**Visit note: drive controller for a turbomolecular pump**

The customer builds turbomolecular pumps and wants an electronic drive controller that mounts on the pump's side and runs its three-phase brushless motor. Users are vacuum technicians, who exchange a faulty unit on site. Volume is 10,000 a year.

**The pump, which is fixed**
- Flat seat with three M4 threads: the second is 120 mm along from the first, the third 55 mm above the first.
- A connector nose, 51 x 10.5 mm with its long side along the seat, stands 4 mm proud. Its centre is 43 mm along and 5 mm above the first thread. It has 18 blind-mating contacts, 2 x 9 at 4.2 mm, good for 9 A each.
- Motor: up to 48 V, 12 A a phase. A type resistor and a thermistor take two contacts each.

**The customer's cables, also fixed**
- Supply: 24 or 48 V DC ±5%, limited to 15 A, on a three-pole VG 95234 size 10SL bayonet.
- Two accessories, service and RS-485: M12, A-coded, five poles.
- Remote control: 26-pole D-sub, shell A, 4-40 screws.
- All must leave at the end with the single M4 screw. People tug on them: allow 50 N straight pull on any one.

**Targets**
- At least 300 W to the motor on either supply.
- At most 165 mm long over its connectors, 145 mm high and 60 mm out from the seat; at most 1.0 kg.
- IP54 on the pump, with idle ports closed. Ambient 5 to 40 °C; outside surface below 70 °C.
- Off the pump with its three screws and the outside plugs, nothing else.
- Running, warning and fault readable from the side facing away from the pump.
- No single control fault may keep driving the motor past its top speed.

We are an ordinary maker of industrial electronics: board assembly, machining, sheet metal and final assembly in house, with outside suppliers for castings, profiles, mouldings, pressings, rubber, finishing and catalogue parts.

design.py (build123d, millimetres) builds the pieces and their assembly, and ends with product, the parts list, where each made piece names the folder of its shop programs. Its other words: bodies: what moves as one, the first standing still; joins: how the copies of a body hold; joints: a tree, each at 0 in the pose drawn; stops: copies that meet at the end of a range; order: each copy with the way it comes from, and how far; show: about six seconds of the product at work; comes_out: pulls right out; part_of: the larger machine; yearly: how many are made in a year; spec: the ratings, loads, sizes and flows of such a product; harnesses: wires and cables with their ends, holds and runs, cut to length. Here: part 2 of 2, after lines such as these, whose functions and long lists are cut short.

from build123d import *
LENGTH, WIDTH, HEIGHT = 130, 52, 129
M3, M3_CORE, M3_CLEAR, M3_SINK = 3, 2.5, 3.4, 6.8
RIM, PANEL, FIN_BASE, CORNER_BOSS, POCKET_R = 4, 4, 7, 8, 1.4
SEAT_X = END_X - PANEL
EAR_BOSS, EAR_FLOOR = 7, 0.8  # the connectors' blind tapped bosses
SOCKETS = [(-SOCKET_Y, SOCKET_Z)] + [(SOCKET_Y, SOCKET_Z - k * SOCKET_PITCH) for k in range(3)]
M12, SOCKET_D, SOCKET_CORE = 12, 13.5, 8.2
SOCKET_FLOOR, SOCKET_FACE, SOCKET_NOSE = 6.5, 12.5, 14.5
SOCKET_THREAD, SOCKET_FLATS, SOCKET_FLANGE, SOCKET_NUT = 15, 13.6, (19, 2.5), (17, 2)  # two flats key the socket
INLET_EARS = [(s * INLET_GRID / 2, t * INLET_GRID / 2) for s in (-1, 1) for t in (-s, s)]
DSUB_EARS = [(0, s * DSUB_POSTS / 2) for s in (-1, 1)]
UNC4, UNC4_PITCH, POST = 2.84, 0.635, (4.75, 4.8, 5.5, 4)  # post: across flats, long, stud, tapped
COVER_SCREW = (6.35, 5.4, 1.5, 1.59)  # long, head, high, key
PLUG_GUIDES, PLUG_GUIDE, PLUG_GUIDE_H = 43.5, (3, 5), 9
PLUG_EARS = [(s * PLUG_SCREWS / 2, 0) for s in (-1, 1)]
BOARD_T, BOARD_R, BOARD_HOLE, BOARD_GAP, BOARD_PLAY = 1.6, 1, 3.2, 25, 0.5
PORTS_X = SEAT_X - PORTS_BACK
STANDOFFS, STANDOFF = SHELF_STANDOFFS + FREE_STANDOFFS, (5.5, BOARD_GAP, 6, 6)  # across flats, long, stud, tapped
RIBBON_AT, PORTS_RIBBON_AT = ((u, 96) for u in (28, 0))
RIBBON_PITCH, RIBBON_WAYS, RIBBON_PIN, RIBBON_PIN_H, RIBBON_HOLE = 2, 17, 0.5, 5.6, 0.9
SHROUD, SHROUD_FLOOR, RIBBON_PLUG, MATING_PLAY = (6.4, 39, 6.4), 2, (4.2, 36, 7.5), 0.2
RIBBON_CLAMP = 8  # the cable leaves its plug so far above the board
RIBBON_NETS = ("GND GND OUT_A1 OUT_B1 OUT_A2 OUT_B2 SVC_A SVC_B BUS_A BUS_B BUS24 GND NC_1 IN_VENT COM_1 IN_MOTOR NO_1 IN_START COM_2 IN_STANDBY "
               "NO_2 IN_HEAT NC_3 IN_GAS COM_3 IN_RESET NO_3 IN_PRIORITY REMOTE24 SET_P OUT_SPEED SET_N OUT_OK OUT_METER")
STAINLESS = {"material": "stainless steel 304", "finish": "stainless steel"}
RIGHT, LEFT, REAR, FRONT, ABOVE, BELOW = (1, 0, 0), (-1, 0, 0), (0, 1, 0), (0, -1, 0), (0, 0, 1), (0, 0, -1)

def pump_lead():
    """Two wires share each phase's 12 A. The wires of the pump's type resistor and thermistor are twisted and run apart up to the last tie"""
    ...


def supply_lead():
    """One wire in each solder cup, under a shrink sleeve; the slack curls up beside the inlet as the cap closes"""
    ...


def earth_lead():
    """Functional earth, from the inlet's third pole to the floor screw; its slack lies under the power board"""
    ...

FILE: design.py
def ribbon_cable():
    """Pin to pin, with core 1 on top; it is bent to an S on the bench, and folds so again as the cap closes"""
    (x, z), side, ways = RIBBON_AT, RIBBON_PLUG[0] / 2, 2 * RIBBON_WAYS
    plug = {"by": f"IDC {ways} {RIBBON_PITCH:.1f} pitch", "row": BELOW}
    folds = [(34, -4.5), (37, -9.5), (43, -7), (39, 0), (22, 0), (22, 7), (40, 7.5), (43.5, 6)]
    amps = {"NC": 1, "COM": 1, "NO": 1, "GND": 0.15, "OUT": 0.25, "BUS24": 0.25, "REMOTE24": 0.25}  # the other cores are signals
    return {"name": "Ribbon cable", "after": "Ribbon plug-1",
            "ends": {"control": {"on": "Ribbon header pins-1", "drawn": "Ribbon plug-1", "at": (x + side, RIBBON_CLAMP - BOARD_GAP / 2, z), "out": RIGHT, **plug},
                     "ports": {"on": "Ribbon header pins-2", "drawn": "Ribbon plug-2", "at": (PORTS_X - BOARD_T - RIBBON_CLAMP, side, z), "out": REAR, **plug}},
            "runs": [{"via": ["control", 65, *[(*at, z) for at in folds], "ports"], "dressed": True}],
            "cables": [{"kind": f"ribbon {ways}-way {RIBBON_PITCH / 2} pitch", "from": "control", "to": "ports",
                        "cores": [[net, str(k), str(k), "grey" if k > 1 else "red", amps.get(net.split("_")[0], 0.05)]
                                  for k, net in enumerate(RIBBON_NETS.split(), 1)]}]}


def made(name, material, finish, **more):
    return {name: {"folder": name.lower().replace(" ", "_"), "material": material, "finish": finish, **more}}


def unit(sold_as, *parts):
    """A bought unit; each part is (name, material, finish, threads...)."""
    return {name: {"bought": sold_as, "material": material, "finish": finish, "threads": threads} for name, material, finish, *threads in parts}


def thread(male, d, pitch, start, end, at=(0, 0)):
    return {"male": male, "d": d, "pitch": pitch, "from": [*at, start], "to": [*at, end]}


def copies(numbers, *names):
    return [f"{name}-{k}" for k in numbers for name in names]


def put(way, travel, *names):
    return {"put": names, "from": way, "travel": travel}


product = {
    "name": "Turbopump electronic drive unit",
    "yearly": 10000,
    "part_of": "turbomolecular pump",
    "pieces": {
        **made("Housing", "aluminium 6063-T6", "anodised aluminium"),
        **made("Finned cap", "aluminium A380", "grey cast aluminium"),
        **made("Connector cap", "aluminium A380", "grey cast aluminium"),
        **made("Cap gasket", "foam", "black rubber"),  # closed-cell EPDM
        **made("Plug gasket", "foam", "black rubber"),  # closed-cell EPDM
        **made("Remote gasket", "rubber NBR", "black rubber"),
        **made("Remote cover", "aluminium 5754", "anodised aluminium"),
        **made("Cover gasket", "foam", "black rubber"),  # closed-cell EPDM
        **made("Thermal pad", "silicone", "grey rubber"),  # very soft ceramic-filled grade, 3 W/mK
        **made("Rating label", "PET", "#d2d2d0 plastic"),
        **made("Approval label", "PET", "#d2d2d0 plastic"),
        **made("Light guide", "PC", "clear"),
        **made("Dust cap", "PA6", "black plastic", threads=[thread(True, M12, 1, 0, SOCKET_FACE - SOCKET_FLOOR + 1)]),
        **made("Power board", "FR4", "green plastic"),
        **made("Control board", "FR4", "green plastic"),
        **made("Connector board", "FR4", "green plastic"),
        # Screws, nuts, standoffs and posts take a removable thread lock; the earth nut has its spring washer instead
        # The cover screws go in dry, or they could turn the posts out
        "Cap screw": {"bought": "ISO7380 M3x16", **STAINLESS},
        "Inlet screw": {"bought": "ISO7380 M3x10", **STAINLESS},  # low heads leave 11.9 of the barrel to the coupling nut
        "Board screw": {"bought": "ISO4762 M3x6", **STAINLESS},
        "Plug screw": {"bought": "ISO10642 M3x8", **STAINLESS},
        "Earth screw": {"bought": "ISO10642 M4x10", **STAINLESS},
        "Earth nut": {"bought": "ISO4032 M4", **STAINLESS},
        "Standoff nut": {"bought": "ISO4032 M3", **STAINLESS},
        "Socket O-ring": {"bought": "ORING 15x1", "material": "rubber NBR"},
        "Earth O-ring": {"bought": "ORING 4x1", "material": "rubber NBR"},
        **unit("crimp ring terminal M4, bare, DIN 46234 4-2.5", ("Earth tag", "copper, tinned", "tinned")),
        **unit("spring lock washer M4, DIN 127 B, 4.1 x 7.6 x 0.9", ("Spring washer", "spring steel", "zinc steel")),
        **unit("male-female hexagon standoff M3 x 25 + 6, 5.5 across flats, brass",
               ("Standoff", "brass", "brass", thread(True, M3, 0.5, 0, -STANDOFF[2]), thread(False, M3, 0.5, BOARD_GAP, BOARD_GAP - STANDOFF[3]))),
        **unit("stacking pin header 2x10, 2.54 mm pitch, 16 mm high",
               ("Stacking header bar", "pbt", "black plastic"), ("Stacking header pins", "brass", "gold")),
        **unit("board stacking socket 2x10, 2.54 mm pitch",
               ("Stacking socket strip", "pbt", "black plastic"), ("Stacking socket contacts", "phosphor bronze", "gold")),
        **unit("ribbon cable box header 2x17, 2 mm pitch, keyed, with latch windows",
               ("Ribbon header bar", "pbt", "black plastic"), ("Ribbon header pins", "brass", "gold")),
        **unit("IDC ribbon cable socket 2x17, 2 mm pitch, keyed, with locking ramps", ("Ribbon plug", "pbt", "grey plastic")),
        **unit("right-angle wire-to-board header, Mega-Fit, 2 poles at 5.7 mm pitch, 23 A a contact",
               ("Supply header body", "pa66", "black plastic"), ("Supply header pins", "brass, tinned", "tinned")),
        **unit("cable tie mount 12.7 x 12.7, for ties 2.5 wide, acrylic adhesive, 105 C", ("Tie mount", "pa66", "white plastic")),
        **unit("heat-shrink sleeve 4.8 / 1.6 x 7, adhesive-lined, 125 C", ("Cup sleeve", "polyolefin", "black plastic")),
        **unit("circular connector M12 A, 5 pins, board tails, rear mount M15 x 1 with flats, 60 V, 4 A",
               ("Socket shell", "brass, nickel plated", "nickel",
                thread(True, SOCKET_THREAD, 1, 0, PANEL + SOCKET_NUT[1] + 1), thread(False, M12, 1, SOCKET_FLOOR, SOCKET_FACE)),
               ("Socket insert", "pa66", "black plastic"), ("Socket contacts", "brass", "gold"), ("Socket face O-ring", "rubber NBR", "black rubber")),
        **unit("connector panel nut M15 x 1, 17 across flats",
               ("Socket nut", "brass, nickel plated", "nickel", thread(False, SOCKET_THREAD, 1, 0, SOCKET_NUT[1]))),
        **unit("connector flange gasket, VG 95234 size 10SL, 0.5 thick", ("Inlet gasket", "rubber NBR", "black rubber")),
        **unit("bayonet connector VG 95234 size 10SL, 3 pins with solder cups, rear mount flange with blind M3 bosses, 60 V DC, 22 A",
               ("Inlet shell", "aluminium, nickel plated", "nickel", *[thread(False, M3, 0.5, 0, EAR_FLOOR - EAR_BOSS, at) for at in INLET_EARS]),
               ("Inlet insert", "pa66", "black plastic"), ("Inlet contacts", "brass", "gold")),
        **unit("D-sub connector, shell A, 26 sockets, sealed, straight board tails, blind 4-40 nuts",
               ("Remote shell", "steel, nickel plated", "nickel", *[thread(False, UNC4, UNC4_PITCH, 0, EAR_FLOOR - POST[2], at) for at in DSUB_EARS]),
               ("Remote insert", "pbt", "black plastic"), ("Remote contacts", "phosphor bronze", "gold")),
        **unit("D-sub hexagon screw lock 4-40 UNC",
               ("Remote post", "brass, nickel plated", "nickel",
                thread(True, UNC4, UNC4_PITCH, 0, -POST[2]), thread(False, UNC4, UNC4_PITCH, POST[1], POST[1] - POST[3]))),
        **unit("button head socket screw 4-40 UNC x 1/4 inch, 1/16 inch key",
               ("Cover screw", "stainless steel 304", "stainless steel", thread(True, UNC4, UNC4_PITCH, 0, -COVER_SCREW[0]))),
        **unit("blind-mate panel connector 2x9, 4.2 mm pitch, crimp contacts of 9 A, blind M3 inserts",  # the inserts are brass
               ("Pump plug body", "pa66", "black plastic", *[thread(False, M3, 0.5, 0, EAR_FLOOR - EAR_BOSS, at) for at in PLUG_EARS]),
               ("Pump plug contacts", "brass, tinned", "tinned")),
    },
    "bodies": {"frame": ["Housing-1"], **{f"dust cap {k}": [f"Dust cap-{k}"] for k in (1, 2, 3, 4)}},
    "joints": [{"name": f"uncap {k}", "type": "screw", "on": "frame", "moves": f"dust cap {k}", "at": [SEAT_X + SOCKET_FACE, *at], "axis": RIGHT,
                "pitch": 1, "range": [0, 360 * (SOCKET_FACE - SOCKET_FLOOR)], "comes_out": True} for k, at in enumerate(SOCKETS, 1)],
    "stops": [{"joint": f"uncap {k}", "at": 0, "between": [f"Dust cap-{k}", f"Socket insert-{k}"]} for k in (1, 2, 3, 4)],
    "joins": [
        *[[name, "Housing-1", "glue"] for name in ("Rating label-1", "Approval label-1", *copies((1, 2, 3), "Light guide"))],
        *[[name, "Connector board-1", "solder"] for name in ("Remote contacts-1", "Ribbon header pins-2", *copies((1, 2, 3, 4), "Socket contacts"))],
        *[[name, "Control board-1", "solder"] for name in ("Stacking socket contacts-1", "Ribbon header pins-1")],
        *[[f"{kind} header pins-1", "Power board-1", "solder"] for kind in ("Stacking", "Supply")],
        # Pads, cap gaskets, the cover's gasket and the tie mount are self-adhesive on one side
        ["Cover gasket-1", "Remote cover-1", "glue"],
        *[[name, "Finned cap-1", "glue"] for name in copies((1, 2, 3), "Thermal pad")],
        *[[name, "Housing-1", "glue"] for name in (*copies((1, 2), "Cap gasket"), "Tie mount-1")],
        *[[f"{kind} {part}-{k}", f"{kind} insert-{k}", "press"]
          for kind, count in (("Socket", 4), ("Remote", 1), ("Inlet", 1)) for k in range(1, count + 1) for part in ("shell", "contacts")],
        *[[name, "Inlet contacts-1", "glue"] for name in copies((1, 2, 3), "Cup sleeve")],  # shrunk on, with their adhesive lining
        *[[f"Ribbon plug-{k}", f"Ribbon header pins-{k}", "press"] for k in (1, 2)],
        *[[f"Ribbon plug-{k}", f"Ribbon header bar-{k}", "snap"] for k in (1, 2)],
    ],
    "order": [
        {"put": ["Housing-1"]},
        put(REAR, 10, *copies((1, 2, 3), "Light guide")),
        {"group": "plug", "steps": [{"put": ["Pump plug body-1", "Pump plug contacts-1"]}, put(REAR, 12, "Plug gasket-1")]},
        {"put": ["@plug"], "path": [[0, -PLUG_GUIDE_H, 0], [-80, 0, 0]]},  # into the empty tube; its lead hangs out of the far end
        put(REAR, 15, *copies((1, 2), "Plug screw")),
        {"put": ["Tie mount-1"], "path": [[0, 0, 5], [60, 0, 0]]},
        put(LEFT, 10, "Cap gasket-1"),
        put(RIGHT, 10, "Cap gasket-2"),
        {"group": "power", "steps": [
            {"put": ["Power board-1"]},
            put(FRONT, 10, "Stacking header bar-1", "Stacking header pins-1"),
            put(FRONT, 30, "Supply header body-1", "Supply header pins-1")]},
        {"group": "control", "steps": [
            {"put": ["Control board-1"]},
            put(REAR, 10, "Stacking socket strip-1", "Stacking socket contacts-1"),
            put(REAR, 10, "Ribbon header bar-1", "Ribbon header pins-1"),
            put(REAR, 15, "Ribbon plug-1")]},
        {"group": "drive", "steps": [
            {"put": ["Finned cap-1"]},
            put(FRONT, 50, *copies((1, 2, 3), "Thermal pad")),
            put(FRONT, 50, "@power"),
            put(FRONT, 50, *copies((1, 2), "Board screw")),
            put(FRONT, 50, *copies((1, 2, 3, 4), "Standoff")),
            put(REAR, 15, *copies((1, 2), "Standoff nut")),
            put(FRONT, 30, "@control"),
            put(FRONT, 20, *copies((3, 4, 5, 6), "Board screw"))]},
        put(LEFT, 110, "@drive"),
        put(LEFT, 25, *copies((1, 3, 5, 7), "Cap screw")),
        {"group": "ports", "steps": [{"put": ["Connector board-1"]}, put(LEFT, 10, "Ribbon header bar-2", "Ribbon header pins-2")]},
        {"group": "cap", "steps": [
            {"put": ["Connector cap-1"]},
            put(LEFT, 15, "Inlet gasket-1", "Remote gasket-1", *copies((1, 2, 3, 4), "Socket O-ring")),
            *[put(LEFT, 30, *copies([k], "Socket shell", "Socket insert", "Socket contacts", "Socket face O-ring")) for k in (1, 2, 3, 4)],
            put(RIGHT, 20, *copies((1, 2, 3, 4), "Socket nut")),
            put(LEFT, 35, "Inlet shell-1", "Inlet insert-1", "Inlet contacts-1"),
            put(LEFT, 10, *copies((1, 2, 3), "Cup sleeve")),
            put(RIGHT, 25, *copies((1, 2, 3, 4), "Inlet screw")),
            put(LEFT, 25, "Remote shell-1", "Remote insert-1", "Remote contacts-1"),
            put(RIGHT, 20, *copies((1, 2), "Remote post")),
            put(LEFT, 15, "@ports")]},
        # The cap stands beside the tube's mouth like an open door while earth ring, supply plug and ribbon go on, in this order
        *[put(BELOW, 15, name) for name in ("Earth O-ring-1", "Earth screw-1")],
        *[put(ABOVE, 12, name) for name in ("Earth tag-1", "Spring washer-1", "Earth nut-1")],
        {"group": "panel", "steps": [{"put": ["@cap"]}, put(LEFT, 15, "Ribbon plug-2")]},
        put(RIGHT, 30, "@panel"),
        put(RIGHT, 25, *copies((2, 4, 6, 8), "Cap screw")),  # all eight are tightened with both pump seats on a flat plate
        put(FRONT, 10, "Rating label-1", "Approval label-1"),
        put(RIGHT, 15, *copies((1, 2, 3, 4), "Dust cap")),
        {"group": "cover", "steps": [{"put": ["Remote cover-1"]}, put(LEFT, 10, "Cover gasket-1")]},
        put(RIGHT, 15, "@cover"),
        put(RIGHT, 15, *copies((1, 2), "Cover screw")),
    ],
    "harnesses": [pump_lead(), supply_lead(), earth_lead(), ribbon_cable()],
    "show": [{"move": {"uncap 1": 1800}, "seconds": 2}, {"light": True, "seconds": 2}, {"move": {"uncap 1": 0}, "seconds": 2}],
    "spec": {
        "size": [146.7, 56, HEIGHT], "grams": 850, "range_c": [5, 40],
        "ip": 54,  # on the pump, whose socket seals the pump plug, and with the sockets mated or capped
        "volts": 48, "watts": 420,  # on 24 V it holds its input to 15 A; all but about 10 W go on to the pump's motor
        "mates": [
            *[[name, "M12x1"] for name in copies((1, 2, 3, 4), "Socket shell")],
            ["Remote shell-1", "D-sub shell A"], ["Inlet shell-1", "VG 95234 10SL"], ["Pump plug body-1", "pump socket 2x9"],
            ["Finned cap-1", "pump seat"], ["Connector cap-1", "pump seat"],
        ],
    },
}
